**Robot vacuum and mop: product brief**

**Who and why**
- For people in flats and small houses with hard floors and short carpet, who want floors swept and wiped daily without doing it themselves.
- Sold under our consumer brand and made under contract. It is an inexpensive product, and cost decides between otherwise equal answers.
- Volume: 60,000 a year.

**What it does**
- Sweeps, vacuums and wet-wipes in one pass, and picks up dirt along walls.
- Covers a room in orderly lanes, not at random.
- Finds its dock and charges there.

**Targets**
- Height: 90 mm at most, to go under beds and sofas.
- Gets in between chair legs 400 mm apart and can turn round there (soft bristles may touch).
- Mass: 3 kg at most, dry.
- Suction: 1,500 Pa at the fan.
- Rating: 14.4 V, 40 W.
- Run time: 45 minutes on a charge.
- Speed: at least 0.25 m/s.
- Crosses door sills 8 mm high.
- Holds 0.25 litre of dirt and 0.2 litre of water.

**Safety and abuse**
- Stops at stairs.
- Takes a 100 N knock on the nose at full speed.
- No water escapes while it stands on the dock or is carried, even on edge.
- Battery to IEC 62133.

**Must fit**
- Our dock: two sprung contacts 73 mm apart, 43 mm behind the robot's front edge, meeting a face about 9 mm above the floor; 19 V, 0.6 A; 38 kHz infrared beacon.

**Care**
- The owner empties the dirt, clears hair, fills water and changes the cloth without tools.
- The battery can be replaced with a screwdriver.

## Design

**What 90 mm and 400 mm leave**

Two sizes shape everything: 90 mm of height and a 400 mm gap to turn in. A D-shaped body would give a wider brush, but at 330 mm wide its front corners lie about 233 mm from the middle of the axle and sweep a 467 mm circle. A round body with the axle near its middle turns within about 330 mm. I take 330 mm across the bumper and put the axle 1.5 mm ahead of centre.

For orderly lanes I can use a laser turret or a gyroscope with wheel counters. A turret adds about 20 mm, which would bring this body near 100 mm, and it costs more. On the main board, whose chips aren't drawn, goes the gyroscope. It drifts and keeps no true map, which I accept at this price.

From the nose back, the underside carries a caster between the charging pads, the battery, the roller brush between the wheels, and the water tank with its cloth. The dirt bin lies over and behind the roller, with the fan behind it. Two side brushes of 83 mm radius, 199 mm apart, sweep a lane 365 mm wide into a mouth of 156 by 27 mm.

**Wheels that keep their grip**

The pan clears the floor by 10 mm. With fixed wheels, a robot that grounds on a sill loses its drive, so each wheel hangs on a sprung arm. A motor in line with the axle, inboard of the wheel, would reach at least 31 mm past the tyre and take 21 mm from each end of the roller unit. Instead the gear train forms the arm: four spur stages span 53 mm, with the motor ahead of the wheel and its sleeve as the pivot. A 22 degree swing gives 53 × sin 22° = 20 mm of drop.

The spring pulls with about 12.5 N on a 29.5 mm horn, so the tyre gets 12.5 × 29.5 / 53 = 7 N. Two tyres carry 14 N of the robot's 26 N; caster and cloth share the rest. At a grip of 0.6 the tyres can pull 8 N.

The reduction is 34/11 × 46/14 × 36/14 × 28/12 = 61. At 88 rpm a 65 mm tyre runs at 0.30 m/s. Rated torque is 0.2 N m, or 1.8 W at the wheel; with about 10% lost per stage the motor gives 2.8 W of its 3 W. At the 0.4 N m peak, the last stage carries 0.4 / 0.0119 = 34 N on teeth 6 mm wide, about 25 MPa with a form factor of 0.32. Acetal and nylon run against each other in turn, and the arms are glass-filled nylon. The axle runs in two sintered bronze bushes.

On an 8 mm sill the wheel must lift its load over a lever of 21 mm. With the whole robot on two wheels that is 13 N × 21 mm = 0.27 N m, within the peak. It needs a grip of 0.87 at the edge, more than smooth rubber gives, so the tread has blocks to catch it.

**Picking up dirt**

The roller has four V-shaped soft vanes and four rows of tufts. The ends of each vane lead, so dirt moves toward the 68 mm throat in the middle. A 9 W motor drives it through 36/30 × 62/12 = 6.2 to 1,300 rpm; 0.05 N m there is 6.8 W. Flanges shield both bearings from hair. Vanes reach 0.4 mm into the floor. A floating head would follow uneven floors better, but needs a moving duct and more height, so mine is fixed and will pick up less in hollows.

The fan's 54 mm impeller at 18,000 rpm has a tip speed of 51 m/s; half of 1.2 × 51² is about 1,560 Pa. I buy it as a tested brushless unit. The bin seals on narrow beads against foam, one seal sloping by 10 degrees so that it closes only at the end of the way down.

**Water that stops**

Wicks through the tank's floor are cheapest, but they go on wetting the cloth on the dock. I close the tank and let a small pump push air in; water leaves through six silicone valves that open at 3 kPa. With the tank on edge, the lowest valve lies about 240 mm below the far wall and sees 2.4 kPa. That leaves a fifth for valve scatter. Air pressure that the pump has left in the tank adds to this head, though, so a tank tipped up straight after mopping can drip. The cloth's front edge climbs a 30 degree ramp so that it rides onto sills.

**Bumps, edges and the dock**

The bumper floats 3 mm. Two sprung paddles behind it enter light gates, so the robot can tell the side. On a 100 N knock the bumper lands on two buffers 45 mm apart inside. At the nose, less the window, 44 mm of 2.5 mm wall carries 50 × 22.5 = 1,125 N mm, about 25 MPa against some 40 for ABS. Three infrared sensors look down at the nose and front flanks. The charging pads are nickelled brass, 73 mm apart.

**Making 60,000 a year**

At this volume moulds pay for every rigid plastic piece. Chassis, shell and bumper are ABS with 2.5 mm walls, drafted 0.6 to 1 degree. Edges where steel shuts on steel lean 3.5 degrees, which spares slides. Bin and button are clear polycarbonate; the caster, its roller and the tail roller are acetal. Tyres, vanes and brush arms are TPE moulded over their cores, which saves gluing. Pads are stamped, guard wires bent, axles headed, springs coiled, foam die-cut. Motors, fan, pump, battery pack, bearings and valves are bought.

**Leads and assembly**

Every unit has its own lead to a keyed plug at the edge of one main board. Small plugs with the same number of poles share one pin-out, so a swapped lead does no electrical harm. The battery feeds the drives through a fuse and the rocker switch, the only stop that cuts them.

Wheel modules and roller unit are built on the bench. The chassis takes pads, sensors, caster, wheels, roller unit, side brush motors, duct, fan and pump, then the board and leads. The top goes on with eight screws from below, then the bumper. The bin drops in, and the lid and a taped face plate close the top. Battery, roller, side brushes and tank come last, and they come off in service without opening the body. The bin lifts out, the roller guard has two latches, and the tank pulls off its two detents. Two screws free the battery hatch.

**Check against the brief**

The model still lacks the changes asked for here. They alter moulds and the main board, and hold up its release.

- Height: met, 78.9 mm over the button.
- Turning in 400 mm: met, under 340 mm without bristles.
- Mass: met on estimate, 2.7 kg dry against 3; to be weighed.
- Suction: 1,560 Pa at full speed by calculation, only 4% over and by a rule of thumb, so the fan is to be tested, as are losses to the mouth; missed while a power limit slows it, so a fan and roller motor with smaller losses must bring the draw at full fan speed under 40 W.
- Rating: 14.4 V met; 40 W missed as drawn. Every drive at its rated load would take 14.4 V × 2.9 A = 42 W, which counts the brushed motors at their output, without their losses. So the board must measure the pack's voltage and current, which its circuits don't do yet, and hold it to 40 W by slowing the roller, and the fan too, since motor losses can outweigh what the roller saves. These two take 9 + 22 = 31 W of the 42, which leaves enough to cut; what that costs in pickup is to be tested. The draw in ordinary running is to be measured.
- Run time: 14.4 V × 2.6 Ah = 37 Wh, or 56 minutes once the pack is held to 40 W, motor losses included; to be tested, since an ageing pack shortens it.
- Speed: met, 0.30 m/s against 0.25.
- Sills of 8 mm: missed on narrow sills, to be tested on broad ones. Torque suffices, but grip is marginal: the edge asks 0.87, and if the tread's blocks slip there, the tyres need deeper ones. The side brush hubs hang 3.4 mm above the floor; the caster lifts them onto a broad step, but on a narrow sill it drops off first and they will drag. The cloth's lower front edge stands 7.4 mm up, so a narrow 8 mm sill meets its corner, not the ramp. The hubs must rise, with steeper bristles, the pan and wheel covers make way for their arms, and the ramp start further back, until hubs and cloth edge clear 8 mm; room for brush motors and drip valves is to be worked out. The roller guard, 3 mm up, must still slide over such a sill while the sprung wheels drive, which is to be tested.
- Dirt: met, about 0.28 litre beside the filter against 0.25. Water: met, about 0.26 litre against 0.2.
- No escaping water: on the dock to be tested, since air that warms in the closed tank can push out drops. On edge met on paper without air pressure, 2.4 against 3 kPa, but missed straight after mopping. The tank's lid needs a vent whose membrane passes air but no water, to let pressure out once the pump stops and when air warms on the dock. It must do so before a lifted robot is on edge, where water can cover the vent; its size is to be worked out against that time and the pump's flow.
- Knock of 100 N: not shown. The 25 MPa leaves out the rise at the window's corners, which is to be worked out; if it passes 40 MPa, the wall there must be thicker. Then to be tested.
- Stairs, orderly lanes, dirt along walls and docking: to be tested. The contact positions are met: 73 mm apart, 43 mm behind the front edge, 8.8 mm up. So is the supply, as charging takes 16.8 V × 0.5 A = 8.4 W of 11.4 W, and the receiver is made for 38 kHz.
- Short carpet: not shown; the drag of cloth and brushes is to be measured against the tyres' 8 N.
- IEC 62133: to be tested, on the bought pack with its protection board.
- Care without tools: met for dirt, water, cloth and the roller brush; missed for hair under the side brushes, which are held by one screw each, and in the caster, which comes out only with the body open. Both must snap in and pull out by hand; the grip they need on carpet is to be tested. Battery by screwdriver: met.
- Volume: met by the moulds, since 60,000 a year is one robot in 8.8 minutes round the clock and a large moulding takes about one; assembly time is to be worked out. Cost: not costed, which must be done before release.

design.py (build123d, millimetres) builds the pieces and their assembly, and ends with product, the parts list, where each made piece names the folder of its shop programs. Its other words: bodies: what moves as one, the first standing still; joins: how the copies of a body hold; joints: a tree, each at 0 in the pose drawn; stops: copies that meet at the end of a range; couples: gears, screws, belts and cables; followers: pushed along until they touch; rolls: how it runs on the floor; springs: their two ends; cables: drawn only; order: each copy with the way it comes from, and how far; show: about six seconds of the product at work; along: threaded on before the wire is fixed; bends: pressed aside as the other moves; limbs: a latch, tab or flap that bends as part of its piece; yearly: how many are made in a year; spec: the ratings, loads, sizes and flows of such a product; drives: what moves each axis; tools: tool points with their payload. Part 1 of 4:

FILE: design.py
"""Round robot vacuum and mop. It stands on its wheels with its nose toward +y; its left side is -x."""

from functools import cache
from math import acos, atan2, cos, degrees, hypot, pi, radians, sin, sqrt, tan

from build123d import *


SIDES = (-1, 1)
SIDE_NAME = {-1: "Left", 1: "Right"}
WALL, THIN_WALL = 2.5, 2.0
DRAFT, DEEP_DRAFT = 1.0, 0.6
SHUT_DRAFT = 3.5  # of an edge at which steel shuts on steel
COVE, THIN_COVE, RIB_COVE = 1.25, 0.8, 0.6  # radii of inside corners
SEAM = 0.2  # round a flush cover
PRESS, PIN_PRESS, BUSH_PRESS = 0.04, 0.02, 0.08  # interference in plastic; a knurl, shoulder or head backs each of these fits
SLIP = 0.1  # round what is glued into a pocket
LEAD_IN = 0.3  # chamfer at the mouth of a bore
RAMP = 30  # of the faces that ride over a sill

# Levels
FLOOR = 10  # ground clearance
FLOOR_TOP = FLOOR + WALL
DECK = 22  # ceiling of the tank bay
RIM = DECK + WALL  # where chassis and top shell meet
TOP = 76
CEILING = TOP - WALL
LEDGE = CEILING - 0.3  # the bumper's flange slides on it
PLATE_T = 2.5

# Body
BODY_R, BEVEL_R, BEVEL_H = 161.5, 153, 8.5
SKIRT_R = 151.5  # behind the bumper
CROWN_R, PLATE_R, EDGE_R = 140, 139, 5
PAN_R, PAN_Y, LOBE, LOBE_ANGLES = 147.5, -2, 4.2, (40.5, 60)
SPLIT_X, SPLIT_Y, SPLIT_ANGLE, SPLIT_GAP = 146, -0.2, 15, 4.7  # between body and bumper
FLUTE_R, FLUTE_ANGLE, FLUTE_W, SWITCH_Z = 155.4, 193.4, 28, 42
LABEL, SPRUE_MARK = (-45, 45, 21, 49.6), (0, 40)
TOWERS = [(59.8, 47.8, 8), (141, 6.8, 7), (55.7, 107.5, 7), (122, -78, 8)]  # x, y, bore
TOWER_TOP, LIP_H, LIP_ANGLES = 60, 3, [(28, 36), (72, 84), (-63, -27), (-88, -72)]  # lips on the rim lead the top shell in
GRILLE_W, GRILLE_Z, GRILLE_PITCH, GRILLE_SLOTS = 24, 50, 4.6, 5

# Thread-forming screws: diameter, pilot, clearance, boss
SCREW, PILOT, CLEAR, BOSS = 2.6, 2.05, 2.9, 5.6
PILOT_DEPTH = 10
SMALL_SCREW, SMALL_PILOT, SMALL_CLEAR, SMALL_BOSS = 2.2, 1.75, 2.5, 5.2

# Bumper
BUMPER_R, BUMPER_Y, BUMPER_Z = 165, -3.7, 20
BUMPER_TRAVEL, BUMPER_SWAY, BUFFER_X = 3, 1.5, (22.5, 25.5)
BUMPER_WAYS = [(0, 0), (-BUMPER_SWAY, -2), (-BUMPER_SWAY, -BUMPER_TRAVEL), (BUMPER_SWAY, -BUMPER_TRAVEL), (BUMPER_SWAY, -2)]
STRIP_R, STRIP_Z = 152.5, 13
STRIP_SCREW_R, STRIP_SCREW_ANGLES = 161.3, (6.5, 44.5, 72, 108, 135.5, 173.5)
GUIDE_PEGS, GUIDE_D = [(-139.5, 40), (0, 147), (139.5, 40)], 3
BLADE_X, BLADE_Y = 152.4, 26  # lower guides
WINDOW_W, WINDOW_H, WINDOW_Z, WINDOW_ANGLES, WALL_SENSOR_ANGLE = 32, 12, 54, (90, 18.2), 17
PADDLE_AT, PADDLE_Z, PADDLE_T, PADDLE_PIN, NOSE_D, NOSE_ANGLE = (52, 126), 26, 3, 4.6, 6, 61.3
FLAG_R, FLAG_ANGLE, TAIL_AT, TAIL_POST_Y, PEG_D = 24, -35, (36, 131), 107, 3

# Covers of the underside
COVER_T, SINK_D, SINK = 3.2, 5.6, 2.0
RECESS = FLOOR + COVER_T
COVER_X, COVER_Y = 71.3, (22, 39, 73)
COVER_SCREWS = [(77, 27.5), (77.7, 68.9), (136.3, 43.1)]
HATCH_X, HATCH_Y, HATCH_SCREW, TONGUE_X = 69.7, (58.7, 101.5), (42.6, 55.4), 26
BATTERY, BATTERY_PAD = (135, 38, 20), 2  # four 18650 cells
BATTERY_Y = sum(HATCH_Y) / 2
BATTERY_ROOF = FLOOR + COVER_T + BATTERY[2] + 0.7 * BATTERY_PAD
CONTACTS_AT, CONTACTS = (-60, BATTERY_Y), (10, 16, 4.5)
PAD_AT, PAD_W, PAD_L, PAD_T, PAD_Z, PAD_LEG, PAD_TAB = (36.6, 118), 15, 17, 0.4, 9.2, 11, 3
SENSOR_L, SENSOR_W, SENSOR_FLANGE, POD_WALL = 16.6, 4.4, 0.8, 1.3
DROP_SENSORS = [(-136.7, 59.5, 72), (0, 149, 0), (136.7, 59.5, 108)]  # x, y, angle
MOUND_AT, MOUND_R, MOUND_H = (87.5, 86.5), 26, 1.6
BAND_W, RAMP_ANGLES, RAMP_TOP, NOSE_RISE = 50.4, (62, 118), STRIP_Z + 0.4, 3  # the pan's front rises to the bumper strip, and the nose sensor with it

# Drive wheels
TRACK, AXLE_Y, TYRE_D, TYRE_W, TREAD, BLOCKS = 223, 1.5, 65, 17, 1.8, 36
AXLE_Z = TYRE_D / 2
HUB_D, AXLE_D, AXLE_AF, AXLE_HEAD = 57, 4.96, 8, 3
AXLE_ENDS, SEAT_AF, JOURNAL_D = (-17.6, 13.4), 4.2, 3.96  # the gear's hexagon passes through the inner bush
WELL_X, WELL_Y = (100.3, 124, 129.6, 135.5), (-38, -21.5, -15)
ARM_X, ARM_WALL, ARM_R, ARM_WAIST, ARM_SPLIT, ARM_T, ARM_HUB_T = 120.8, 1.6, 14.6, 11.9, 4.4, 11.1, 13.6
WHEEL_STAGES = [(0.7, 34, 11), (0.5, 46, 14), (0.5, 36, 14), (0.5, 28, 12)]  # module, wheel, pinion, from the axle on
WHEEL_STATIONS = [sum(m * (a + b) / 2 for m, a, b in WHEEL_STAGES[:k]) for k in range(5)]
WHEEL_PLANES, GEAR_W = (2.4, 5.5), 2.8
LAST_PLANE, LAST_W, GEAR_FLOAT = -4.2, 6, 0.15  # the last stage lies inside the wheel
GEAR_WELL, GEAR_SEAT = LAST_PLANE - 0.5, (LAST_PLANE - 0.3, LAST_PLANE + LAST_W + 0.2)
PIN_TOP, PIN_LENGTHS = ARM_T - 0.6, (18, 10, 10)
PIN_ROOM, DOWEL_ROOM, SLOT_ROOM = 0.08, 0.06, 0.3  # in the lid: across a pin, round a dowel, and along their slots
GATE_R, GATE_LUG = 3.8, 2  # the gears are gated outside their thrust faces
ARM_L = WHEEL_STATIONS[-1]
PIVOT_Y = AXLE_Y + ARM_L
ARM_RISE, ARM_SWING = 0.8, 22  # it stands on its springs, 0.7 short of the upper stops, with 20 of drop
ARM_SCREWS, ARM_DOWELS, DOWEL_D = [(-17, 0), (17.5, -17), (ARM_L - 1.5, 16)], [(-12, 12), (ARM_L - 5, -15.5)], 2.4
MOTOR_D, MOTOR_L, MOTOR_SHAFT, MOTOR_REACH, MOTOR_HOLES = 24.4, 31, 2, 6, 17  # motor size 370
SLEEVE_D, SLEEVE_L, SADDLES, SADDLE_W, SADDLE_DROP = 28.6, 25, (98.2, 118.3), 3.2, 3
BAY_X, BAY_Y, BAY_TOP = 82.8, (38, 71.4), 48.4
BAY_END, ARM_BOX_END = ARM_X - 0.7, 45  # at their roofs
FENDER_R, FENDER_ANGLES = 33.8, (35, 200)
HORN, HORN_PEG, SPRING_X, SPRING_POST_Y = 29.5, 4, 129.6, -11
WHEEL_SPRING, PADDLE_SPRING = (6.5, 0.8), (4.5, 0.45)  # outside, wire
STRIKER_AT, STRIKER_D = (ARM_L - 3.5, 22.5), 3.6  # meets the lift switch at 19 degrees, 17 of drop
LIFT_SWITCH, LIFT_SWITCH_AT, PLUNGER_L, LIFT_REACH, LIFT_TRAVEL = (5.8, 12.8, 5.5), (129.6, 33.2), 7, 2.7, 2  # the wheel cover stops the arm before the plunger bottoms
BUSH_D, BUSH_L, BUSH_FLANGE, BUSH_LIP, PIN_D, SHIFT, BACKLASH = 8, 6, (10, 1), 0.9, 2, 0.3, 0.06

# Roller brush
ROLLER_X, ROLLER_Y, ROLLER_Z = 3.6, -9, 19
ROLLER_BITE = 0.4  # by which the floor bends vanes and tufts; it grows to 1 as the mop's pile gives, or with the mop off, when the tail stands on its roller
ROLLER_R = ROLLER_Z + ROLLER_BITE
CORE_D, CORE_BORE, CORE_L, FLANGE_D, FLANGE_T, SPIGOT_L, KEY_ANGLE = 22, 14.8, 156, 26, 1.6, 8, 9
CORE_GATE, CORE_GATE_R = (2.4, 1.6), 9.8  # on the core's keyed end
ROWS, VANE_T, VANE_L, VANE_SWEEP, VANE_ROOT_R, NOTCH_W, NOTCH_R = 4, 1.8, 76.5, 6.5, 9.3, 5, 16
TUFT_PITCH, TUFTS, TUFT_D, TUFT_DEPTH, TUFT_SWEEP = 4.5, 16, 2.6, 2.5, 26  # places to each side of the middle
WIRE_X, WIRE_D, WIRE_Z, WIRE_Y, WIRE_TOP, WIRE_BEND = 27, 1.0, 1.7, (-23.7, 5.4), 6.0, 1.3
WIRE_FOLD, WIRE_FOOT = 1.0, 2.0  # its ends, folded over
GUARD_X, GUARD_Y, FRAME_X, MOUTH_X, MOUTH_Y = (-92.8, 93.2), (-40, 14), (-78, 84.5), (-74.2, 81.4), (-22.6, 4.6)
SOLE, GUARD_TOP, GUARD_SKIN = 3, FLOOR_TOP - 0.2, 1.2
LATCH_X, LATCH_W, LATCH_Y, DISH_Y, DISH_R, TAB_X, BARB = 58.4, 22.5, 20.2, 16.5, 13.5, 66.5, 0.6
CATCH_Y, CATCH_Z, CATCH_W, GUARD_TILT = 22.4, 18.8, 14, 15  # the latches swing in clear of this edge, up to their barbs
LATCH_FOOT, LATCH_DRAFT = 9, 3  # their sides lean
SCRAPER_Y, SCRAPER_Z, SCRAPER_L = -28.2, 4.4, 159
HOOD_R, HOOD_X, HOOD_WALL = 20.6, (-77, 91.1), 2.2
THROAT_W, THROAT_Y, THROAT_TOP = 68, (-29.3, -12), 44.5
HOUSING_SCREWS = [(-30, 19, 22), (30, 19, 22), (-80, -47, 32), (80, -47, 32)]  # x, y, top of the boss
CAP_AF, CAP_X, CAP_L, NEST_X, NEST_Z = 10, 84, 6.8, 87.6, 17.4
SQUARE, SQUARE_L, SQUARE_PLAY, SOCKET_Z, ROLLER_TILT = 7.5, 6.5, 0.5, (-2.6, 3.8), 4.8  # the play lets the roller swing in
BEARING, BEARING_FLANGE, BEARING_BOSS, STUB_PIN_L = (12, 18, 4), (19.5, 0.8), 22, 6  # F6701-2RS
ROLLER_STAGES = [(0.6, 36, 30), (0.5, 62, 12)]
ROLLER_STATIONS = [sum(m * (a + b) / 2 for m, a, b in ROLLER_STAGES[:k]) for k in range(3)]
ROLLER_PLANES, ROLLER_GEAR_W, CASE_T, CASE_SPLIT, CASE_ANGLE = (2.1, 5.9), 3.5, 11.3, 4.4, 50
FAST_WHEEL_W, SOCKET_HUB_D, THRUST_D = 3, 6.9, 3.8  # they leave room for the stubs of the gates
CASE_X, CASE_FLOOR, CASE_PIN_BOSS, CASE_LUG = HOOD_X[0] - HOOD_WALL, 1.8, 3.6, 6.6
CASE_SCREWS = [(ROLLER_STATIONS[1], -20.8), (ROLLER_STATIONS[1], 20.8), (ROLLER_STATIONS[2] + 15.6, 0)]
ROLLER_MOTOR_D, ROLLER_MOTOR_L, ROLLER_MOTOR_SHAFT, ROLLER_MOTOR_REACH, ROLLER_MOTOR_HOLES = 27.7, 38, 2.3, 8.5, 16  # motor size 385

# Side brushes
BRUSH_AT, BRUSH_R, BRUSH_ARM_R, BRUSH_HUB_D, BRUSH_Z = (99.5, 96), 83, 31, 24, (3.4, 9.4)
BRUSH_ANGLE, BRUSH_DROOP, BRUSH_SWEEP, BRUSH_ARM_Z, BRUSH_RING = {-1: 99, 1: 44}, 10, 11, 3.8, (25.4, 28.4)
BRISTLE_ROOT, BRISTLE_DEPTH, BRUSH_HEX, BRUSH_SKIN, BRUSH_ARM_TOP = 2.8, 9, 5, 1, 8.1
GEARMOTOR_D, GEARMOTOR_OFFSET, GEARMOTOR_ANGLE, GEARMOTOR_LUG_R, GEARMOTOR_LUGS, GEARMOTOR_Z = 32, 10.3, 203, 19.5, (0, 115, -115), 37.6

# Caster and tail roller
CASTER_Y, CASTER_WELL, CASTER_R, CASTER_TRAIL, CASTER_ANGLE = 121, 38, 17.4, 9, 6
CASTER_ROLLER_D, CASTER_ROLLER_W, CASTER_PIN, CASTER_CHEEK = 19, 16, 2.5, 6.6
CASTER_SKID, CASTER_ROOF, CASTER_CUP, STEM_D, STEM_CLIP = 3.5, 27, 20, 4, 45.2  # the long guide keeps the roller off the wall of its well
TAIL_Y, TAIL_D, TAIL_W, TAIL_LIFT = -154.3, 8, 5.6, 1.2  # it runs on sills and when the mop is off, and else leaves the load to the mop
TAIL_Z = TAIL_D / 2 + TAIL_LIFT

# Tank and mop
TANK_X, TANK_Y, TANK_R, TANK_BEVEL_R, TANK_Z, TANK_SEAM = 139, -46.2, 159.5, 153.5, 4, 19.8
TANK_BAY_X, TANK_BAY_Y = 140, -44.6
HOOK_AT, HOOK_W, HOOK_T, HOOK_Z, FUNNEL = (98, -100), 14, 2, 36, 3
KNEE_Y, KNEE_R = -62, 4  # ahead of it the tank's floor and the mop rise as a ramp
GRIP_ANGLE, GRIP_W, GRIP_DEPTH, GRIP_DRAFT = -63, 40, 18, 3  # finger ledges
FILLER_AT, FILLER_D, PUMP_AT, PUMP_D, DRIPS, DRIP_PITCH, DRIP_Y = (60, -70), 14, (-100, -66), 14, 6, 42, -69
PUMP_SEAT, NOZZLE_D, VALVE_D, DRIP_SEAT, DRIP_WEB, DRIP_STEM, DRIP_HOLE = 16.5, 4.4, 7, 5.6, 1.6, 1.5, 2.2
MOP_R, MOP_X, MOP_Y, MOP_T, MOP_HEM, MOP_NOTCH, MOP_TAB_X = 163.4, 139.4, -46.2, 4, 2.8, (14, -145, 30), 102
TAPE, TAPE_T, TAPE_AT, FRONT_TAPE_X = (80, 10), 0.5, [(82, -84), (43, -120)], (-88, 0, 88)

# Bin, duct and fan
BIN_X, BIN_Y, BIN_STEP, BIN_TOP, BIN_BAY = 72, (-80, -34, -5), 48, 70, (16, -88.2)
FILTER_X, FILTER_Y, FILTER_Z, FILTER_W, FILTER_H, FILTER_T, FILTER_FLANGE, PLEATS, PLEAT_PITCH = -27, -85, 50, 72, 28, 18, 1.5, 27, 2.5
SEAL_SLOPE, BEAD_W, BEAD_H, BEAD_SQUEEZE = 10, 1, 1.25, 0.75  # the bin's seals close only in the last 4 of its way, by narrow beads
BIN_HOOK_X, BIN_HOOK_Y, BIN_HOOK_Z, BIN_PAD_L, CHANNEL_W, CHANNEL_DEPTH = BIN_X - WALL - 0.2, -54, BIN_TOP - 14, 10, 24, 7
BIN_GRIP_AT = (-14, -50)  # between the two seals
GASKET_T, GASKET_W, SQUEEZE, FOOT_GASKET_T = 3, 4, 0.9, 1.5
DUCT_FOOT, DUCT_BACK = RIM + 1, -104
DUCT_FACE = FILTER_FLANGE + BEAD_H - BEAD_SQUEEZE + GASKET_T  # behind the filter's seat
DUCT_TOP, DUCT_LOW, DUCT_BOSS_Z, DUCT_SCREWS = 67.8, 38.4, 32, [(-73.5, -98), (-8, -123), (54, -144)]
DUCT_EARS = [(-68, -98), (-6, -116), (52, -138.5)]
FAN_AT, FAN_R, FAN_INLET, FAN_LUG_R, FAN_LUGS, FAN_LUG_Z = (45, -116), 31, 26, 36, (20, 200), 44
FAN_Z = DUCT_LOW + GASKET_T - SQUEEZE
FAN_RPM, IMPELLER_D, IMPELLER_BLADE = 18000, 54, 14

# Top
LID_X, LID_BACK, HINGE_Y, HINGE_Z, HINGE_PIN, HINGE_PIN_L, LID_SWING = 81, -106, 4, 73.4, 5, 3.8, 95
LID_TAIL, CHEEK_W, CHEEK_L, TROUGH = 9, 5, 28, 10.7  # the tail dives into a trough, whose back wall stops the open lid
MAGNET_AT, MAGNET_D, MAGNET_T = (45, -98.5), 6, 2
PLATE_PEGS, SHELL_GATE = [(-110, -30), (110, -30), (0, 115)], (0, 22, 5)
BUTTON_Y, BUTTON_D, BUTTON_TRAVEL, BUTTON_PLAY = 72, 18, 0.3, 0.4
BOARD_T, BOARD_Z, BOARD_Y, BOARD_W, BOARD_L, BOARD_CORNER = 1.6, 43, 73, 106, 82, (11, 15)
BOARD_HOLES = [(-36, -9), (36, -9), (-36, 22), (36, 22)]
KEY_BOARD, KEY_BOARD_Z, KEY_HOLES, KEY_SOCKET = (44, 34), 62, [(-17, 0), (17, 0)], (0, 12.5)
SOCKET_H, POWER_H, POWER_PITCH, POLE_WORDS = 8, 16.5, 3.96, {2: "Two", 3: "Three", 4: "Four", 5: "Five", 6: "Six"}
POWER_SOCKETS = {"battery": (3, -47.4, 6, 90), "switch": (2, -47.4, -5.8, 90)}  # JST VH, 10 A a pole: poles, x, y, turn on the main board
CHARGE_SOCKET, CHARGE_H, CHARGE_PITCH = (2, 0, 36.5, 0), 9.8, 2.5  # JST XH, 3 A a pole
SOCKETS = {  # JST PH, 2 mm pitch, 2 A a pole. Plugs of one size have one pin-out: two poles for 14.4 V motors, three for what runs on 3.3 V
    "left wheel": (6, -48.5, -19, 90), "right wheel": (6, 48.5, -19, 90),
    "left lift": (3, -39.5, -36.5, 0), "right lift": (3, 39.5, -36.5, 0),
    "left brush": (2, -48.5, 20, 90), "right brush": (2, 48.5, 20, 90),
    "roller": (2, -21, -36.5, 0), "pump": (3, -30, -36.5, 0), "fan": (5, 28, -36.5, 0),
    "left drop": (3, -48.5, -32, 90), "right drop": (3, 48.5, 6, 90), "nose drop": (3, -10, 36.5, 0),
    "left gate": (3, -35, 36.5, 0), "right gate": (3, 35, 36.5, 0),
    "dock": (3, 10, 36.5, 0), "wall": (3, 48.5, -32, 90), "keys": (4, -22, 36.5, 0),
}
ALL_SOCKETS = POWER_SOCKETS | {"pads": CHARGE_SOCKET} | SOCKETS


# ---------------------------------------------------------------- sketches and features

def polar(r, angle, centre=(0, 0)):
    return centre[0] + r * cos(radians(angle)), centre[1] + r * sin(radians(angle))


def pairs(*points):
    """Each point, and its image on the left side."""
    return [(side * p[0], *p[1:]) for p in points for side in SIDES]


def rect(x0, x1, y0, y1, r=0):
    with BuildSketch() as s:
        with Locations(((x0 + x1) / 2, (y0 + y1) / 2)):
            RectangleRounded(abs(x1 - x0), abs(y1 - y0), r) if r else Rectangle(abs(x1 - x0), abs(y1 - y0))
    return s.sketch


def rects(w, h, *places, r=0):
    """Rectangles about places (x, y) or (x, y, angle)."""
    with BuildSketch() as s:
        with Locations(*[Pos(p[0], p[1]) * Rot(0, 0, p[2] if len(p) > 2 else 0) for p in places or [(0, 0)]]):
            RectangleRounded(w, h, r) if r else Rectangle(w, h)
    return s.sketch


def discs(d, *centres):
    with BuildSketch() as s:
        with Locations(*[c[:2] for c in centres or [(0, 0)]]):
            Circle(d / 2)
    return s.sketch


def ring(outside, inside, *centres):
    return discs(outside, *centres) - discs(inside, *centres)


def regular(across_flats, sides, turn=0):
    with BuildSketch() as s:
        RegularPolygon(across_flats / 2, sides, major_radius=False, rotation=turn)
    return s.sketch


def poly(*corners):
    """A polygon; a corner (x, y, r) is rounded."""
    with BuildSketch() as s:
        Polygon(*[c[:2] for c in corners], align=None)
        for x, y, r in (c for c in corners if len(c) > 2):
            fillet(s.vertices().sort_by_distance((x, y, 0))[0], r)
    return s.sketch


def sector(a0, a1, r, centre=(0, 0)):
    return poly(centre, *[polar(r, a0 + (a1 - a0) * k / 4, centre) for k in range(5)])


def merged(*sketches, both_sides=False):
    with BuildSketch() as s:
        for sketch in sketches:
            add(sketch)
        if both_sides:
            mirror(about=Plane.YZ)
    return s.sketch


def grown(sketch, amount, kind=Kind.INTERSECTION):
    with BuildSketch() as s:
        add(sketch)
        offset(amount=amount, kind=kind)
    return s.sketch


def rounded(sketch, r):
    with BuildSketch() as s:
        add(sketch)
        fillet(s.vertices(), r)
    return s.sketch


def prism(sketch, z0, z1, angle=DRAFT, at=Location()):
    """The sketch extruded from z0, where it has its size, to z1; it narrows by the draft angle."""
    way, solids = (0, 0, 1 if z1 > z0 else -1), []
    for face in sketch.faces():
        solid = Solid.extrude(face.moved(Pos(0, 0, z0)), (0, 0, z1 - z0))
        if angle:
            solid = solid.draft([f for f in solid.faces() if abs(f.normal_at().Z) < 0.5], Plane((0, 0, z0), z_dir=way), angle)
        solids.append(solid.moved(at))
    return solids[0] if len(solids) == 1 else Compound(solids)


def pad(sketch, z0, z1, angle=DRAFT, at=Location()):
    add(prism(sketch, z0, z1, angle, at))


def pocket(sketch, z0, z1, angle=DRAFT, at=Location()):
    cut(prism(sketch, z0, z1, angle, at))


def cut(solids):
    add(solids, mode=Mode.SUBTRACT)


def bore(d, z0, z1, *centres, at=Location()):
    pocket(discs(d, *centres), z0, z1, 0, at)


def turned(*corners, centre=(0, 0)):
    """The profile (r, z) revolved about the upright through centre."""
    return Solid.revolve(poly(*corners).face().rotate(Axis.X, 90), 360, Axis.Z).rotate(Axis.Z, -90).moved(Pos(*centre))


def chamfered_bore(d, z0, z1, *centres, lead=LEAD_IN):
    """A bore with a lead-in at z0."""
    throat = z0 + (lead if z1 > z0 else -lead)
    cut([turned((0, z0), (d / 2 + lead, z0), (d / 2, throat), (d / 2, z1), (0, z1), centre=c[:2]) for c in centres or [(0, 0)]])


def slot(d, length, z0, z1, *places, lead=LEAD_IN):
    """Oblong holes about places (x, y, angle), with a lead-in at z0."""
    outline = lambda more: merged(*[link(polar((d - length) / 2, a, (x, y)), polar((length - d) / 2, a, (x, y)), d + more) for x, y, a in places])
    pocket(outline(0), z0, z1, 0)
    pocket(outline(2 * lead), z0, z0 + lead, 45)


def creases(part, inside=True):
    """The edges of a part's sharp inside corners, or of its outside ones."""
    met, edges = {}, ShapeList()
    for face in part.faces():
        for edge in face.edges():
            other, middle = met.setdefault(edge, face), edge @ 0.5
            if other is not face and other.normal_at(middle).cross(face.normal_at(middle)).dot(edge % 0.5) * (1 if inside else -1) > 0.6:
                edges.append(edge)
    return edges


def at_level(edges, *levels):
    """Those that lie flat at one of these heights."""
    return edges.filter_by(lambda e: any(all(abs((e @ t).Z - z) < 0.01 for t in (0, 0.5, 1)) for z in levels))


def eased(form, r, *mouths):
    """A room or a hood with its corners rounded, but for those at these heights."""
    corners = lambda solid: creases(solid, False) - at_level(solid.edges(), *mouths)
    return [solid.fillet(r, corners(solid)) for solid in form.solids()]


def footed(outline, z0, z1, angle=DRAFT, r=COVE):
    """Towers or ribs that stand on a floor at z0, with rounded feet."""
    form = prism(grown(outline, r + 0.2), z0 - 0.3, z0, 0) + prism(outline, z0, z1, angle)
    return [solid.fillet(r, at_level(creases(solid), z0)) for solid in form.solids()]


def twins(*solids):
    return [s for solid in solids for s in (solid, solid.mirror(Plane.YZ))]


def arched(solid, r):
    """Rounds the two top edges that run across the robot."""
    return solid.fillet(r, solid.edges().group_by(Axis.Z)[-1].filter_by(Axis.X))


def radial(r, angle, z, centre=(0, 0), lean=0):
    """A frame on the flank: its z points outward and its y up."""
    return Pos(*polar(r, angle, centre), z) * Rot(0, 0, angle + 90) * Rot(90 - lean, 0, 0)


def gear(module, teeth, shift=0.0, driver=False):
    """Involute teeth, 20 degrees. A wheel has a tooth toward +x, a driver a gap toward -x."""
    pressure, pitch = radians(20), module * teeth / 2
    base, tip, root = pitch * cos(pressure), pitch + module * (1 + shift), pitch - module * (1.25 - shift)
    involute = lambda a: tan(a) - a
    half = lambda r: degrees((module * (pi / 2 + 2 * shift * tan(pressure)) - BACKLASH) / (2 * pitch) + involute(pressure) - involute(acos(min(base / r, 1))))
    foot, step = (base if base > root + 0.05 else root), 360 / teeth
    flank, edges = (foot, (foot + tip) / 2, tip), []
    for k in range(teeth):
        a = k * step + (180 + step / 2) * driver
        edges += [Edge.make_three_point_arc(*[polar(r, a + way * half(r)) for r in flank]) for way in (-1, 1)]
        edges.append(Edge.make_line(polar(tip, a - half(tip)), polar(tip, a + half(tip))))
        edges.append(Edge.make_line(polar(root, a + half(foot)), polar(root, a + step - half(foot))))
        if foot > root:
            edges += [Edge.make_line(polar(root, a + way * half(foot)), polar(foot, a + way * half(foot))) for way in (-1, 1)]
    return Face(Wire(edges))


ALONG_X = Plane.YZ.location  # a sketch's x and y are the robot's y and z
FACING_BACK = Plane.XZ.location  # a sketch's x and y are the robot's x and z; its z runs toward the tail
HINGE_FRAME = ALONG_X * Pos(HINGE_Y, HINGE_Z)
SWITCH_FRAME = radial(FLUTE_R - (SWITCH_Z - RIM) * tan(radians(DEEP_DRAFT)), FLUTE_ANGLE, SWITCH_Z, lean=DEEP_DRAFT)
SKIRT_INSIDE = SKIRT_R - WALL - (WINDOW_Z - RIM) * tan(radians(DEEP_DRAFT))
DOCK_FRAME, WALL_SENSOR_FRAME = radial(SKIRT_INSIDE - 0.5, 90, WINDOW_Z), radial(SKIRT_INSIDE - 0.5, WALL_SENSOR_ANGLE, WINDOW_Z)
WINDOW_FRAMES = [radial(BUMPER_R, a, WINDOW_Z, (0, BUMPER_Y)) for a in WINDOW_ANGLES]
CASE_FRAME = Plane((CASE_X, ROLLER_Y, ROLLER_Z), x_dir=(0, *polar(1, CASE_ANGLE)), z_dir=(-1, 0, 0)).location
ROLLER_FRAME = Plane((ROLLER_X, ROLLER_Y, ROLLER_Z), x_dir=(0, 0, -1), z_dir=(1, 0, 0)).location
FILTER_AXIS, SEAL_TILT = Pos(FILTER_X, FILTER_Y, FILTER_Z) * Rot(90, 0, 0), Rot(SEAL_SLOPE, 0, 0)
FILTER_FRAME = FILTER_AXIS * SEAL_TILT  # on the filter's seat; its z runs back and a little down
CASTER_FRAME = Pos(0, CASTER_Y) * Rot(0, 0, CASTER_ANGLE)
STRIP_SCREWS = [polar(STRIP_SCREW_R, a, (0, BUMPER_Y)) for a in STRIP_SCREW_ANGLES]
FAN_SCREWS = [polar(FAN_LUG_R, a, FAN_AT) for a in FAN_LUGS]
BOARD_SCREWS = [(x, BOARD_Y + y) for x, y in BOARD_HOLES]
GEARMOTOR_SCREWS = [polar(GEARMOTOR_LUG_R, GEARMOTOR_ANGLE + a, polar(GEARMOTOR_OFFSET, GEARMOTOR_ANGLE, BRUSH_AT)) for a in GEARMOTOR_LUGS]
GATE_AT = polar(FLAG_R, FLAG_ANGLE - 9, PADDLE_AT)
GATES = [(side * GATE_AT[0], GATE_AT[1], side * (FLAG_ANGLE - 5)) for side in SIDES]
ARM_ROOF = AXLE_Z + ARM_R + 1.4
LIFT_SWITCH_Z = ARM_ROOF + WALL - 1
SPRING_Z = AXLE_Z + HORN


def arm_frame(side):
    """On the axle, at the arm's inner face: x runs to the pivot, z outboard."""
    return Plane((side * ARM_X, AXLE_Y, AXLE_Z), x_dir=(0, 1, 0), z_dir=(side, 0, 0)).location


def handed(part, side, about=Plane.YZ):
    """The right-hand piece, or its image for the left side."""
    if side > 0:
        return part
    with BuildPart() as p:
        mirror(part, about=about)
    return p.part


# ---------------------------------------------------------------- chassis and its covers

def behind_split(shift=0.0):
    """All that lies behind the gap between body and bumper."""
    y, far = SPLIT_Y + shift, 175
    drop = (far - SPLIT_X) * tan(radians(SPLIT_ANGLE))
    return poly((-far, y - drop), (-SPLIT_X, y), (SPLIT_X, y), (far, y - drop), (far, -far), (-far, -far))


def flute(more=0.0):
    """The switch's flute in the left flank."""
    r, w = FLUTE_R - more, FLUTE_W / 2 + more / 2
    return poly((r, -w), (r + 14, -w - 13), (r + 14, w + 13), (r, w)).rotate(Axis.Z, FLUTE_ANGLE)


def lobes(r, centre, wider=0.0):
    """Where the pan swells round the side brushes."""
    a0, a1 = LOBE_ANGLES[0] - wider, LOBE_ANGLES[1] + wider
    lobe = poly(polar(r - 8, a0 - 3, centre), polar(r + 4, a0 + 1.5, centre), polar(r + 12, (a0 + a1) / 2, centre), polar(r + 4, a1 - 1.5, centre), polar(r - 8, a1 + 3, centre))
    return merged(lobe & discs(2 * r, centre), both_sides=True)


def sensor_pods(wall, places=DROP_SENSORS, inward=0.0):
    """The drop sensors' pockets; with a wall, their outside."""
    centres = [(*polar(inward / 2, a + (90 if a > 90 else -90), (x, y)), a) for x, y, a in places]
    return rects(SENSOR_L + 2 * (SENSOR_FLANGE + wall) + 0.3, SENSOR_W + 2 * wall + 0.3 + inward, *centres, r=1.2 * wall)


def pan_outline(inset=0.0):
    swellings = [] if inset else [sensor_pods(POD_WALL, inward=4), discs(BRUSH_RING[1], *pairs(BRUSH_AT))]
    return merged(discs(2 * (PAN_R - inset), (0, PAN_Y)), lobes(PAN_R + LOBE - inset, (0, PAN_Y), -inset / 3), *swellings)


def cover_outline():
    x, y, angle = DROP_SENSORS[2]
    beside = polar(SENSOR_W / 2 + 2.8, angle + 90, (x, y))
    a, b = polar(-13, angle, beside), polar((COVER_Y[2] - beside[1]) / sin(radians(angle)), angle, beside)
    return poly((COVER_X, COVER_Y[0], 6), (WELL_X[0], COVER_Y[0]), (WELL_X[0], COVER_Y[1]), (152, COVER_Y[1]), (152, a[1] + 1.5), a, b, (COVER_X, COVER_Y[2], 1.5))


def hatch_outline():
    y0, y1 = HATCH_Y
    ears = rects(9, 16, *pairs((HATCH_SCREW[0], HATCH_SCREW[1] + 3.5)), r=4.4)
    return merged(rect(-HATCH_X, HATCH_X, y0, y1, 1.5), ears, poly((-11, y0 + 1), (-8, y0 - 2), (8, y0 - 2), (11, y0 + 1)))


def mound():
    """The swelling under the right side brush's gearing."""
    radius = (MOUND_R**2 + MOUND_H**2) / (2 * MOUND_H)
    with BuildPart() as p:
        with BuildSketch(Plane.XZ):
            with BuildLine():
                RadiusArc((0, FLOOR - MOUND_H), (MOUND_R, FLOOR), -radius)
                Polyline((MOUND_R, FLOOR), (0, FLOOR), (0, FLOOR - MOUND_H))
            make_face()
        revolve(axis=Axis.Z)
    return p.part.moved(Pos(*MOUND_AT))


def saddle(x, z0, z1, y0, y1):
    """Half a bearing for the wheel arm's sleeve; the upper half reaches past the middle, where the spring pulls."""
    d = SLEEVE_D - 2 * (ARM_X - x - SADDLE_W / 2) * tan(radians(DEEP_DRAFT)) + 0.35
    seat = link((PIVOT_Y, AXLE_Z), (PIVOT_Y, 0), d) if z0 > z1 else discs(d, (PIVOT_Y, AXLE_Z))
    return prism(rect(x - SADDLE_W / 2, x + SADDLE_W / 2, y0, y1), z0, z1, DEEP_DRAFT) - prism(seat, x - 3, x + 3, 0, ALONG_X)


def arm_stop():
    """A rib in the roof of the well, which the arm meets as it rises."""
    y = AXLE_Y + 4
    top = lambda y: AXLE_Z + ARM_R / cos(radians(ARM_RISE)) + (PIVOT_Y - y) * tan(radians(ARM_RISE))
    return prism(poly((y - 2.5, top(y - 2.5)), (y + 2.5, top(y + 2.5)), (y + 2.5, ARM_ROOF + 1), (y - 2.5, ARM_ROOF + 1)), WELL_X[1] - 0.8, WELL_X[1] + 1.2, 0, ALONG_X)


def front_ramp(inset=0.0):
    """What the ramp takes off the pan's front edge, beside the nose sensor; with an inset, also its wall."""
    top, slope = RAMP_TOP + inset / cos(radians(RAMP)), tan(radians(RAMP))
    cone = turned((PAN_R - (top - 8) / slope, 8), (PAN_R + 1, 8), (PAN_R + 1, top + slope), centre=(0, PAN_Y))
    return cone & prism(sector(RAMP_ANGLES[0] - inset / 2, RAMP_ANGLES[1] + inset / 2, 200, (0, PAN_Y)), 7, RIM, 0)


def nose_ramp():
    """What the ramp takes off the pod of the nose sensor."""
    y, slope = DROP_SENSORS[1][1] + SENSOR_W / 2 + POD_WALL + 0.2, tan(radians(RAMP))
    return prism(poly((y - (RAMP_TOP - 8) / slope, 8), (y + 1, 8), (y + 1, RAMP_TOP + slope)), -SENSOR_L, SENSOR_L, 0, ALONG_X)


def sensor_seat(x):
    return FLOOR_TOP + NOSE_RISE * (x == 0)


def rim_lips():
    """They lean inward, and stand just inside the top shell's wall."""
    lip = lambda r: turned((r - 2.2, RIM - 1), (r, RIM - 1), (r - 0.03, RIM + 1), (r - 1, RIM + LIP_H), (r - 2.1, RIM + LIP_H))
    return twins(*[lip((SKIRT_R if a0 > 0 else BODY_R) - WALL - 0.25) & prism(sector(a0, a1, 200), RIM - 1, RIM + LIP_H, 0) for a0, a1 in LIP_ANGLES])


def bay_end(less=0.0):
    """All that lies inboard of the motor bay's open end, which leans."""
    return prism(rect(0, BAY_END - less, -100, 100), BAY_TOP + WALL, FLOOR - 1, -SHUT_DRAFT)


def arm_box_end(less=0.0):
    """All that lies behind the open end of the arm's box, which leans."""
    return prism(rect(0, 170, -100, ARM_BOX_END - less), ARM_ROOF + WALL, FLOOR - 1, -SHUT_DRAFT)


def motor_bay(more):
    bay = arched(prism(rect(BAY_X - more, ARM_X + 2.6, BAY_Y[0] - more, BAY_Y[1] + more), FLOOR, BAY_TOP + more, DEEP_DRAFT), 9 + more)
    return bay & bay_end() if more else bay


def wheel_well(more=0.0):
    """The rooms of the right wheel, its arm and its motor; with more, their outside."""
    (x0, x1, x2, x3), (y0, y1, y2), m = WELL_X, WELL_Y, more
    hood = arched(prism(rect(x0 - m, x1 + m, y0 - m, COVER_Y[1] + m), FLOOR, AXLE_Z + FENDER_R + 3 + m, DEEP_DRAFT), 24 + m)
    arm = merged(*[rect(ARM_X - 1.4, x + m, back - m, front + m) for x, back, front in ((x2, y1, 0), (x3, y2, 35), (ARM_X + ARM_T + 0.7, 0, ARM_BOX_END + 5))])
    arm = prism(arm, FLOOR, ARM_ROOF + m, DEEP_DRAFT)
    if not more:
        return [room for form in (hood, arm, motor_bay(0)) for room in eased(form, COVE, FLOOR)]
    outside = hood + (arm & arm_box_end())
    return outside.fillet(COVE, creases(outside).filter_by(lambda e: e.length > 20)) + motor_bay(m)


def brush_opening():
    return rect(GUARD_X[0] - 0.4, GUARD_X[1] + 0.4, GUARD_Y[0] - 0.3, GUARD_Y[1] + 0.3, 2)


def dish_hoods(less=0.0):
    """Over the dishes in which the guard's latches lie."""
    return prism(discs(2 * (DISH_R - less) + 3.6, *pairs((LATCH_X, DISH_Y))), FLOOR_TOP - 0.4, CATCH_Z - less, 27)


def arm_opening():
    """Where the arm's horn stands up through the pan."""
    return rect(ARM_X - 0.7, ARM_X + ARM_T + 0.6, COVER_Y[1] + 0.5, PIVOT_Y + 6.5)


def pan_room():
    """The inside of the pan, less the deck over the tank and the seats of the covers."""
    tail = turned((0, FLOOR_TOP), (BEVEL_R - 1, FLOOR_TOP, 2), (BODY_R - WALL - 0.1, FLOOR + BEVEL_H + 1, 2), (BODY_R - WALL, RIM), (0, RIM))
    deck = prism(rect(-TANK_BAY_X - WALL, TANK_BAY_X + WALL, -175, TANK_BAY_Y + WALL), FLOOR, RIM + 1)
    tail, = eased((tail & prism(behind_split(-WALL), RIM, FLOOR)) - deck, COVE, RIM)
    front, = eased(prism(rounded(pan_outline(WALL) & rect(-175, 175, -12, 175), 2), FLOOR_TOP, RIM, -DRAFT), COVE, RIM)
    seats = merged(grown(cover_outline(), WALL), grown(hatch_outline(), WALL), rect(-14, 14, 50, 60), both_sides=True)
    ledge = prism(rect(GUARD_X[0] - 3, GUARD_X[1] + 3, TANK_BAY_Y, GUARD_Y[0]), FLOOR_TOP, RIM, -DRAFT) - deck  # the roller housing lies on it
    return tail - prism(flute(WALL), RIM, FLOOR, -DRAFT) + front + ledge - prism(seats, FLOOR, RECESS + WALL) - front_ramp(WALL)


def chassis_bosses():
    """x, y, how far down the pilot hole may go, and the top."""
    bosses = [(x, y, RECESS, DECK) for x, y in pairs(*COVER_SCREWS, HATCH_SCREW)]
    bosses += [(x, y, FLOOR_TOP if y > TANK_BAY_Y else RIM - 0.8, z) for x, y, z in HOUSING_SCREWS]
    bosses += [(x, y, RIM - 0.8, DUCT_BOSS_Z) for x, y in DUCT_SCREWS] + [(x, y, RIM, FAN_LUG_Z) for x, y in FAN_SCREWS]
    bosses += [(x, y, BATTERY_ROOF + 1.2, BOARD_Z) for x, y in BOARD_SCREWS] + [(x, y, FLOOR_TOP + 1.2, GEARMOTOR_Z) for x, y in pairs(*GEARMOTOR_SCREWS)]
    return bosses + [(x, y, ARM_ROOF + WALL, SPRING_Z - 1) for x, y in pairs((SPRING_X, SPRING_POST_Y))]

@cache
def make_chassis():
    battery = rects(BATTERY[0] + 2.2, BATTERY[1] + 1.4, (0, BATTERY_Y), r=1.6)
    towers, bosses, dishes, caster = pairs(*TOWERS), chassis_bosses(), pairs((LATCH_X, DISH_Y)), (0, CASTER_Y)
    deck_ribs = merged(ring(306, 302.4) & sector(207, 285, 200), ring(306, 302.4) & sector(296, 333, 200), merged(rects(1.8, 60, (-84, -98), (86, -96)), rects(1.8, 34, (-40, -134))) & discs(304))
    root, blades = FLOOR + 1.2, pairs((BLADE_X + 2, BLADE_Y - BUMPER_TRAVEL / 2))
    hook_holes, catches = pairs((HOOK_AT[0] - 0.8, HOOK_AT[1])), pairs((LATCH_X, CATCH_Y - 3))
    switches, (switch_w, switch_l, _) = pairs(LIFT_SWITCH_AT), LIFT_SWITCH
    with BuildPart() as p:
        # The pan: bevelled tail half, front half behind the bumper strip, rim with the guide ears
        tail = turned((0, FLOOR), (BEVEL_R, FLOOR, 3), (BODY_R - 0.1, FLOOR + BEVEL_H, 3), (BODY_R, RIM), (0, RIM))
        add(tail & prism(behind_split() - flute(), RIM, FLOOR - 1))
        pad(pan_outline(), FLOOR, RIM, -DRAFT)
        pad(merged(discs(2 * SKIRT_R), rects(12, 13, *pairs((BLADE_X - 2.6, BLADE_Y - BUMPER_TRAVEL / 2)), r=2)), DECK, RIM, 0)
        cut(pan_room())
        cut(eased(prism(rect(-TANK_BAY_X, TANK_BAY_X, -175, TANK_BAY_Y, 3), FLOOR - 1, DECK), COVE, FLOOR - 1))
        add([prism(discs(PUMP_SEAT + 4, PUMP_AT), DECK, RIM + 9), *[prism(discs(d + 3.6, (x, y)), DECK, TOWER_TOP, DEEP_DRAFT) for x, y, d in towers if y < TANK_BAY_Y]])
        fillet(at_level(creases(p.part), RIM), COVE)
        pad(deck_ribs, RIM - 1, RIM + 6)
        fillet(at_level(creases(p.part), RIM), RIB_COVE)
        # Under the pan: band round the caster, ramps, rims of sensors and dishes, swellings, brush rings, label field, plinths of the charging pads
        pad(rect(-BAND_W / 2, BAND_W / 2, HATCH_Y[1] + 2, PAN_R) & discs(2 * PAN_R - 2, (0, PAN_Y)), FLOOR, FLOOR - 0.3, 0)
        pad(sensor_pods(POD_WALL - 0.1), FLOOR, FLOOR - 0.5)
        cut([front_ramp() - prism(sensor_pods(POD_WALL + 0.1, DROP_SENSORS[1:2], 14), 7, RIM, 0), nose_ramp()])
        pad(ring(2 * DISH_R + 2.4, 2 * DISH_R - 2, *dishes) & rect(-90, 90, GUARD_Y[1] - 1, 40), FLOOR + 0.5, FLOOR - 0.4, 0)
        add([*twins(mound() & prism(discs(2 * PAN_R - 1, (0, PAN_Y)), FLOOR + 1, 7, 20)), prism(discs(BRUSH_RING[1] - 0.1, *pairs(BRUSH_AT)), FLOOR, BRUSH_Z[1] - 0.8, 8)])
        cut([prism(discs(BRUSH_RING[0], *pairs(BRUSH_AT)), 7, FLOOR + 0.2), prism(rects(22, 25, *pairs(PAD_AT), r=4), FLOOR, FLOOR + 0.7, 10),
             prism(merged(rect(*LABEL, 1), rect(WELL_X[0] - 2, 139, WELL_Y[0] - 2, -2, 2), both_sides=True), FLOOR, FLOOR + 0.3, 0),
             prism(merged(discs(15, SPRUE_MARK), rects(11, 2, *pairs((TAB_X, -42.4)))), FLOOR, FLOOR + 0.6, 0), prism(discs(5, SPRUE_MARK), FLOOR, FLOOR + 1.2, 10)])
        pad(rects(PAD_W - 1, PAD_L - 2.4, *pairs(PAD_AT)), root, PAD_Z, 0)
        # Hoods over wheels, battery, caster and latch dishes; screw towers
        add(twins(wheel_well(WALL)))
        inboard = lambda at: BAY_X - WALL - 1 < abs(at.X) < WELL_X[0] and WELL_Y[0] - WALL - 1 < at.Y < BAY_Y[1] + WALL + 1
        fillet(creases(p.part).filter_by(lambda e: e.length > 10 and inboard(e @ 0) and inboard(e @ 1)), COVE)
        add([prism(grown(battery, WALL), RECESS, BATTERY_ROOF + WALL, DEEP_DRAFT), dish_hoods(),
             *footed(discs(CASTER_WELL + 2 * WALL, caster), FLOOR_TOP, CASTER_ROOF + WALL), *footed(discs(9, caster), CASTER_ROOF + WALL, STEM_CLIP - 0.2)])
        for x, y, d in pairs(TOWERS[0], TOWERS[2]):
            add(footed(discs(d + 3.6, (x, y)), FLOOR_TOP, TOWER_TOP, DEEP_DRAFT))
        x, y, d = TOWERS[1]  # this pair stands between the pan's wall and the well's, and runs square into that
        pad(merged(discs(d + 3.6, (x, y)), both_sides=True), root, TOWER_TOP, DEEP_DRAFT)
        pad(merged(rect(WELL_X[3] + 1, x - 1.8, y - d / 2 - 1.4, y + d / 2 + 1.4), both_sides=True), root, ARM_ROOF + WALL, DEEP_DRAFT)
        # Bosses, posts, collars and ribs
        add([prism(discs(BOSS, (x, y)), z1, root if z0 < DECK else z0 - 1, -DEEP_DRAFT) for x, y, z0, z1 in bosses])
        add([prism(discs(4, *pairs((SPRING_X, SPRING_POST_Y))), SPRING_Z - 2, SPRING_Z + 1, 0), prism(rects(1.6, 12, *pairs((SPRING_X, SPRING_POST_Y + 6))), ARM_ROOF + 1, SPRING_Z - 5),
             prism(discs(7.4, *pairs(PADDLE_AT)), root, PADDLE_Z), prism(discs(PADDLE_PIN, *pairs(PADDLE_AT)), PADDLE_Z, PADDLE_Z + PADDLE_T + 0.3, 0),
             prism(discs(PEG_D + 0.8, *pairs((TAIL_AT[0], TAIL_POST_Y - 1.5))), root, PADDLE_Z + PADDLE_T + 5),
             *footed(rects(12, 1.9, *pairs((32, BOARD_Y - BOARD_L / 2 + 9))), FLOOR_TOP, BOARD_Z, DEEP_DRAFT, RIB_COVE), prism(rects(16.4, 9.8, *GATES, r=1), root, FLOOR_TOP + 3),
             prism(rects(10.4, 5.8, *pairs((TOWERS[2][0], HATCH_Y[1] + 2.8))), root, BATTERY_ROOF + 1, DEEP_DRAFT), *rim_lips(),
             prism(rects(switch_w + 3.2, switch_l - 1, *[(x, y - 2.1) for x, y in switches], r=1), ARM_ROOF + 1, LIFT_SWITCH_Z + 3.2),
             prism(rects(HOOK_T + 2 * FUNNEL + 8, HOOK_W + 2 * FUNNEL + 6.6, *hook_holes), DECK + 0.5, RIM + FUNNEL + 1.5, RAMP),
             prism(rects(HOOK_T + 7, HOOK_W + 5, *pairs((HOOK_AT[0] - 0.6, HOOK_AT[1])), r=1), DECK, HOOK_Z), prism(discs(NOZZLE_D, PUMP_AT), DECK, DECK - 3, 1.5),
             *footed(merged(rect(0, 42, 27.2, 28.8), rect(21.2, 22.8, 28, 59), both_sides=True), FLOOR_TOP, FLOOR_TOP + 7, r=RIB_COVE)])
        # Rooms that open downward
        cut(twins(*wheel_well()))
        cut(twins(prism(arm_opening(), FLOOR, TOP, DEEP_DRAFT)))
        pocket(merged(cover_outline(), hatch_outline(), rects(8.6, 3, (TONGUE_X, HATCH_Y[1] - 0.4)), both_sides=True), RECESS, 7, -DRAFT)
        cut([prism(poly((-11, HATCH_Y[0]), (-6.5, 52.7), (6.5, 52.7), (11, HATCH_Y[0])), FLOOR, RECESS - 0.2, 10), *eased(prism(battery, RECESS, BATTERY_ROOF, DEEP_DRAFT), COVE, RECESS),
             *eased(prism(discs(CASTER_WELL, caster), FLOOR - 0.5, CASTER_ROOF), COVE, FLOOR - 0.5), prism(discs(2 * DISH_R + 0.5, *dishes), FLOOR - 0.4, CATCH_Z - WALL, 33),
             prism(rects(TOWERS[2][2], 3.2, *pairs((TOWERS[2][0], TOWERS[2][1] - 1.6))), FLOOR, BATTERY_ROOF - 1.5, DEEP_DRAFT),
             *[prism(discs(d, (x, y)), FLOOR if y > TANK_BAY_Y else DECK, TOWER_TOP - WALL, DEEP_DRAFT) for x, y, d in towers]])
        # Upper halves of the arms' bearings, the walls that back them, the arms' upper stops, and the cups that centre the top shell
        add(twins(*[saddle(x, BAY_TOP + 1, AXLE_Z - SADDLE_DROP, BAY_Y[0] - 0.6, BAY_Y[1] + 0.6) & motor_bay(1) for x in SADDLES], arm_stop(),
                  prism(rect(WELL_X[0] - 1, SADDLES[1] + SADDLE_W / 2, COVER_Y[1] - 3, COVER_Y[1] + 0.2), AXLE_Z + FENDER_R, AXLE_Z - SADDLE_DROP, DEEP_DRAFT) & wheel_well(1)))
        pad(discs(TOWERS[1][2] + 2.5, *pairs(TOWERS[1])), TOWER_TOP, TOWER_TOP + 2)
        chamfered_bore(BOSS + 0.7, TOWER_TOP + 2, TOWER_TOP, *pairs(TOWERS[1]), lead=0.6)
        # Openings
        cut([prism(merged(brush_opening(), rects(LATCH_W + 1.2, 8, *pairs((LATCH_X, LATCH_Y + 0.3 - 4))), rects(CATCH_W + 1.2, 6, *catches)), CATCH_Z + 1, FLOOR - 1, -DEEP_DRAFT),
             prism(rects(CATCH_W + 1, 5.8, *catches), CATCH_Z - WALL + 1.1, CATCH_Z - WALL - 0.1, -45),
             *[prism(rects(SENSOR_L, SENSOR_W, at), FLOOR - 1, sensor_seat(at[0]), 0) for at in DROP_SENSORS], *[prism(sensor_pods(0, [at]), sensor_seat(at[0]), RIM, -DRAFT) for at in DROP_SENSORS],
             *twins(prism(rects(SENSOR_L, 6, (*polar(5, DROP_SENSORS[2][2] + 90, DROP_SENSORS[2]), DROP_SENSORS[2][2])), RECESS + WALL + 0.3, RIM + 1, -DRAFT)),
             prism(rects(SENSOR_L, 5, (0, CASTER_Y + CASTER_WELL / 2 + WALL + 2.5)), FLOOR_TOP + 1, RIM + 1, -DEEP_DRAFT),
             prism(rects(PAD_LEG + 0.6, 1.4, *pairs(*[(PAD_AT[0], PAD_AT[1] + way * (PAD_L / 2 + 0.1)) for way in SIDES])), FLOOR, FLOOR_TOP, 0),
             prism(rects(8.4, 2.8, *pairs((TONGUE_X, HATCH_Y[1] + 2.2))), FLOOR + 1.4, DECK, -DRAFT), prism(rects(6.4 + 2 * BUMPER_SWAY, 3.4 + BUMPER_TRAVEL, *blades), DECK, RIM, 0),
             prism(rects(HOOK_T + 2, HOOK_W + 0.6, *hook_holes), HOOK_Z, DECK, -DEEP_DRAFT), prism(rects(13, 6.4, *GATES), FLOOR_TOP, FLOOR_TOP + 4, 0),
             prism(rects(HOOK_T + 2 + 2 * FUNNEL, HOOK_W + 0.6 + 2 * FUNNEL, *hook_holes), DECK, DECK + FUNNEL / tan(radians(RAMP)) + 0.2, RAMP),
             prism(rects(switch_w, switch_l, *switches), LIFT_SWITCH_Z, LIFT_SWITCH_Z + 4, -DRAFT), prism(rects(7, 12, *pairs((BAY_X + 4.5, PIVOT_Y)), r=2), BAY_TOP - 1, BAY_TOP + WALL, 0),
             prism(rects(CONTACTS[0] + SLIP, CONTACTS[1] + SLIP, CONTACTS_AT), BATTERY_ROOF, BATTERY_ROOF + WALL, 0),
             prism(discs(PUMP_SEAT - 0.1, PUMP_AT), RIM, RIM + 10, -DEEP_DRAFT)])
        chamfered_bore(STEM_D + 0.2, CASTER_ROOF, STEM_CLIP, caster, lead=0.5)
        holes = [(2, PUMP_AT, DECK - 3, RIM), *[(10, c, FLOOR, RIM) for c in pairs(BRUSH_AT)]]
        holes += [(CLEAR, c, TOWER_TOP - 3, TOWER_TOP) for c in towers] + [(SMALL_PILOT, c, PADDLE_Z - 5.5, PADDLE_Z + 4) for c in pairs(PADDLE_AT)]
        holes += [(PILOT, (x, y), max(z0, z1 - PILOT_DEPTH), z1 - 1 if z0 == RECESS else z1 + 3) for x, y, z0, z1 in bosses]
        cut([prism(discs(d, c), z0, z1, 0) for d, c, z0, z1 in holes])
    return p.part


@cache
def make_wheel_cover(side):
    outline = grown(cover_outline(), -SEAM) & discs(2 * PAN_R, (0, PAN_Y))
    with BuildPart() as p:
        pad(outline, FLOOR + COVER_T, FLOOR)
        add(mound() & prism(grown(cover_outline(), -SEAM - 0.1), FLOOR, 7, 0))
        add([saddle(x, FLOOR + 1, AXLE_Z - SADDLE_DROP - 1, COVER_Y[1] + 0.6, BAY_Y[1] - 0.8) for x in SADDLES])
        pad(rect(SADDLES[0], SADDLES[1], PIVOT_Y - 0.9, PIVOT_Y + 0.9), FLOOR + 1, FLOOR + COVER_T + 4)
        pocket(discs(SINK_D, *COVER_SCREWS), FLOOR + SINK, 7, -DRAFT)
        bore(CLEAR, FLOOR, FLOOR + COVER_T, *COVER_SCREWS)
    return handed(p.part, side)


@cache
def make_battery_hatch():
    with BuildPart() as p:
        pad(grown(hatch_outline(), -SEAM) & rect(-80, 80, 0, HATCH_Y[1] - 0.5), FLOOR + COVER_T, FLOOR)
        add(twins(mound() & prism(grown(hatch_outline(), -SEAM - 0.1) & rect(0, 80, 0, HATCH_Y[1] - 0.6), FLOOR, 7, 0)))
        pad(rects(7.6, 5, *pairs((TONGUE_X, HATCH_Y[1] + 0.3))), FLOOR + 1.6, FLOOR + COVER_T, 0)  # tongues
        pocket(discs(SINK_D, *pairs(HATCH_SCREW)), FLOOR + SINK, FLOOR, -DRAFT)
        bore(CLEAR, FLOOR, FLOOR + COVER_T, *pairs(HATCH_SCREW))
    return p.part


def pad_section(folded):
    """Half the charging pad's section: face, leg and, once it is set, the tab folded over the pan."""
    t, r, y, z = PAD_T, PAD_T, PAD_L / 2, FLOOR_TOP + 0.1
    outside, inside = [(0, PAD_Z - t), (y, PAD_Z - t, r + t)], [(y - t, PAD_Z, r), (0, PAD_Z)]
    if folded:
        return poly(*outside, (y, z + t, r + t), (y - PAD_TAB, z + t), (y - PAD_TAB, z), (y - t, z, r), *inside)
    top = z - r + pi / 2 * (r + t / 2) + PAD_TAB - r - t
    return poly(*outside, (y, top), (y - t, top), *inside)


@cache
def make_charging_pad(folded=True):
    with BuildPart() as p:
        pad(merged(pad_section(folded), both_sides=True), -PAD_LEG / 2, PAD_LEG / 2, 0, ALONG_X)
        pad(rects(PAD_W, PAD_L - 4 * PAD_T - 0.4, r=1.5), PAD_Z - PAD_T, PAD_Z, 0)
    return p.part


# ---------------------------------------------------------------- top

def lean(z):
    """How far a flank has drawn in at this height."""
    return (z - RIM) * tan(radians(DEEP_DRAFT))


def bin_plan(x, back, bay_x, bay_y, front, r):
    """With the bay that holds the filter."""
    return poly((-x, front, r), (-x, bay_y, r), (bay_x, bay_y, min(r, 3)), (bay_x, back), (x, back, r), (x, front, r))


def bin_opening():
    """The duct's gasket pushes the bin against its front wall."""
    return bin_plan(BIN_X + 0.5, BIN_Y[0] - 0.6, BIN_BAY[0] + 0.6, BIN_BAY[1] - 3, BIN_Y[2] + 0.2, 3)


def well_arches(more=0.0):
    """Where the walls round the bin step over the roller housing and the fan duct; their edges lean."""
    roller = rect(-90, 90, TANK_BAY_Y - 7 - more, 10) - rect(-BIN_X + 12 + more, BIN_X - 12 - more, BIN_Y[2] - 5, 5)
    front, duct = rect(-80, 80, BIN_Y[2] - 10, 8), rect(-90, BIN_BAY[0] + WALL + 2 + more, -110, BIN_Y[0] + 2 + more)
    return [prism(outline, top + more, RIM, -SHUT_DRAFT) for outline, top in ((roller, BIN_STEP + 4), (front, BIN_STEP), (duct, DUCT_TOP + 0.6))]


def bin_well():
    return prism(grown(bin_opening(), WALL), TOP - 1, RIM + 1, DEEP_DRAFT) - well_arches()


def lid_outline(more=0.0):
    x, front = LID_X + more, HINGE_Y + LID_TAIL + 3.5 * more
    return poly((-x, front), (-x, LID_BACK - more, 30 + more), (x, LID_BACK - more, 30 + more), (x, front))


def hinge_trough(more=0.0):
    """The rooms of the lid's tail and cheeks; with more, their outside."""
    under, m = TOP - HINGE_Z, more
    stop = polar(hypot(LID_TAIL, under), degrees(atan2(under, LID_TAIL)) - LID_SWING)
    top, back = under - 1 if m else under, [(-0.9, under), (-0.5, -14)] if m else [(-0.5, under), (1.4, 1.6), stop, (stop[0] + 0.1, -12)]
    tail = merged(discs(2 * (TROUGH + m)), poly((-2, 0), (TROUGH + m, 0), (TROUGH + m + 0.05, top), (-2, top))) & poly(*back[::-1], (20, under), (20, -14)) & rect(-9, 20, -20, top)
    cheek = poly((-CHEEK_L - 3 - 4.6 * m, top), (-2.6 - m / 2, -3.6 - m), (2 - m, -8.6 - m), (3, -8.6 - m), (3, top))
    between = lambda x0, x1: prism(rect(x0, x1, -50, 30), TOP, HINGE_Z - 15, DEEP_DRAFT)
    x0, x1 = LID_X - CHEEK_W - 0.5 - m, LID_X + 0.5 + m
    return [prism(tail, -100, 100, 0, HINGE_FRAME) & between(-x1, x1), *twins(prism(cheek, 0, 100, 0, HINGE_FRAME) & between(x0, x1))]


def guide_slots():
    """Each narrows to the front, where the paddles' springs centre the bumper."""
    slot = grown(poly(*BUMPER_WAYS), GUIDE_D / 2 + 0.2, Kind.ARC)
    return merged(*[slot.moved(Pos(x, y - 0.2)) for x, y in GUIDE_PEGS])


def grille():
    return rects(GRILLE_W, 2.2, *[(i * (GRILLE_W + 3), GRILLE_Z + (k - GRILLE_SLOTS // 2) * GRILLE_PITCH) for i in (-1, 0, 1) for k in range(GRILLE_SLOTS)], r=1)


def side_hole(sketch, frame, angle, land):
    """A hole in a flank that a slide along x can leave: beyond its land, one side follows the slide."""
    face = sketch.face()
    return [Solid.extrude(face.moved(Pos(0, 0, land - 3)), (0, 0, 9)).moved(frame), Solid.extrude(face.moved(Pos(0, 0, land)), (-6 * tan(radians(angle + 1)), 0, 6)).moved(frame)]
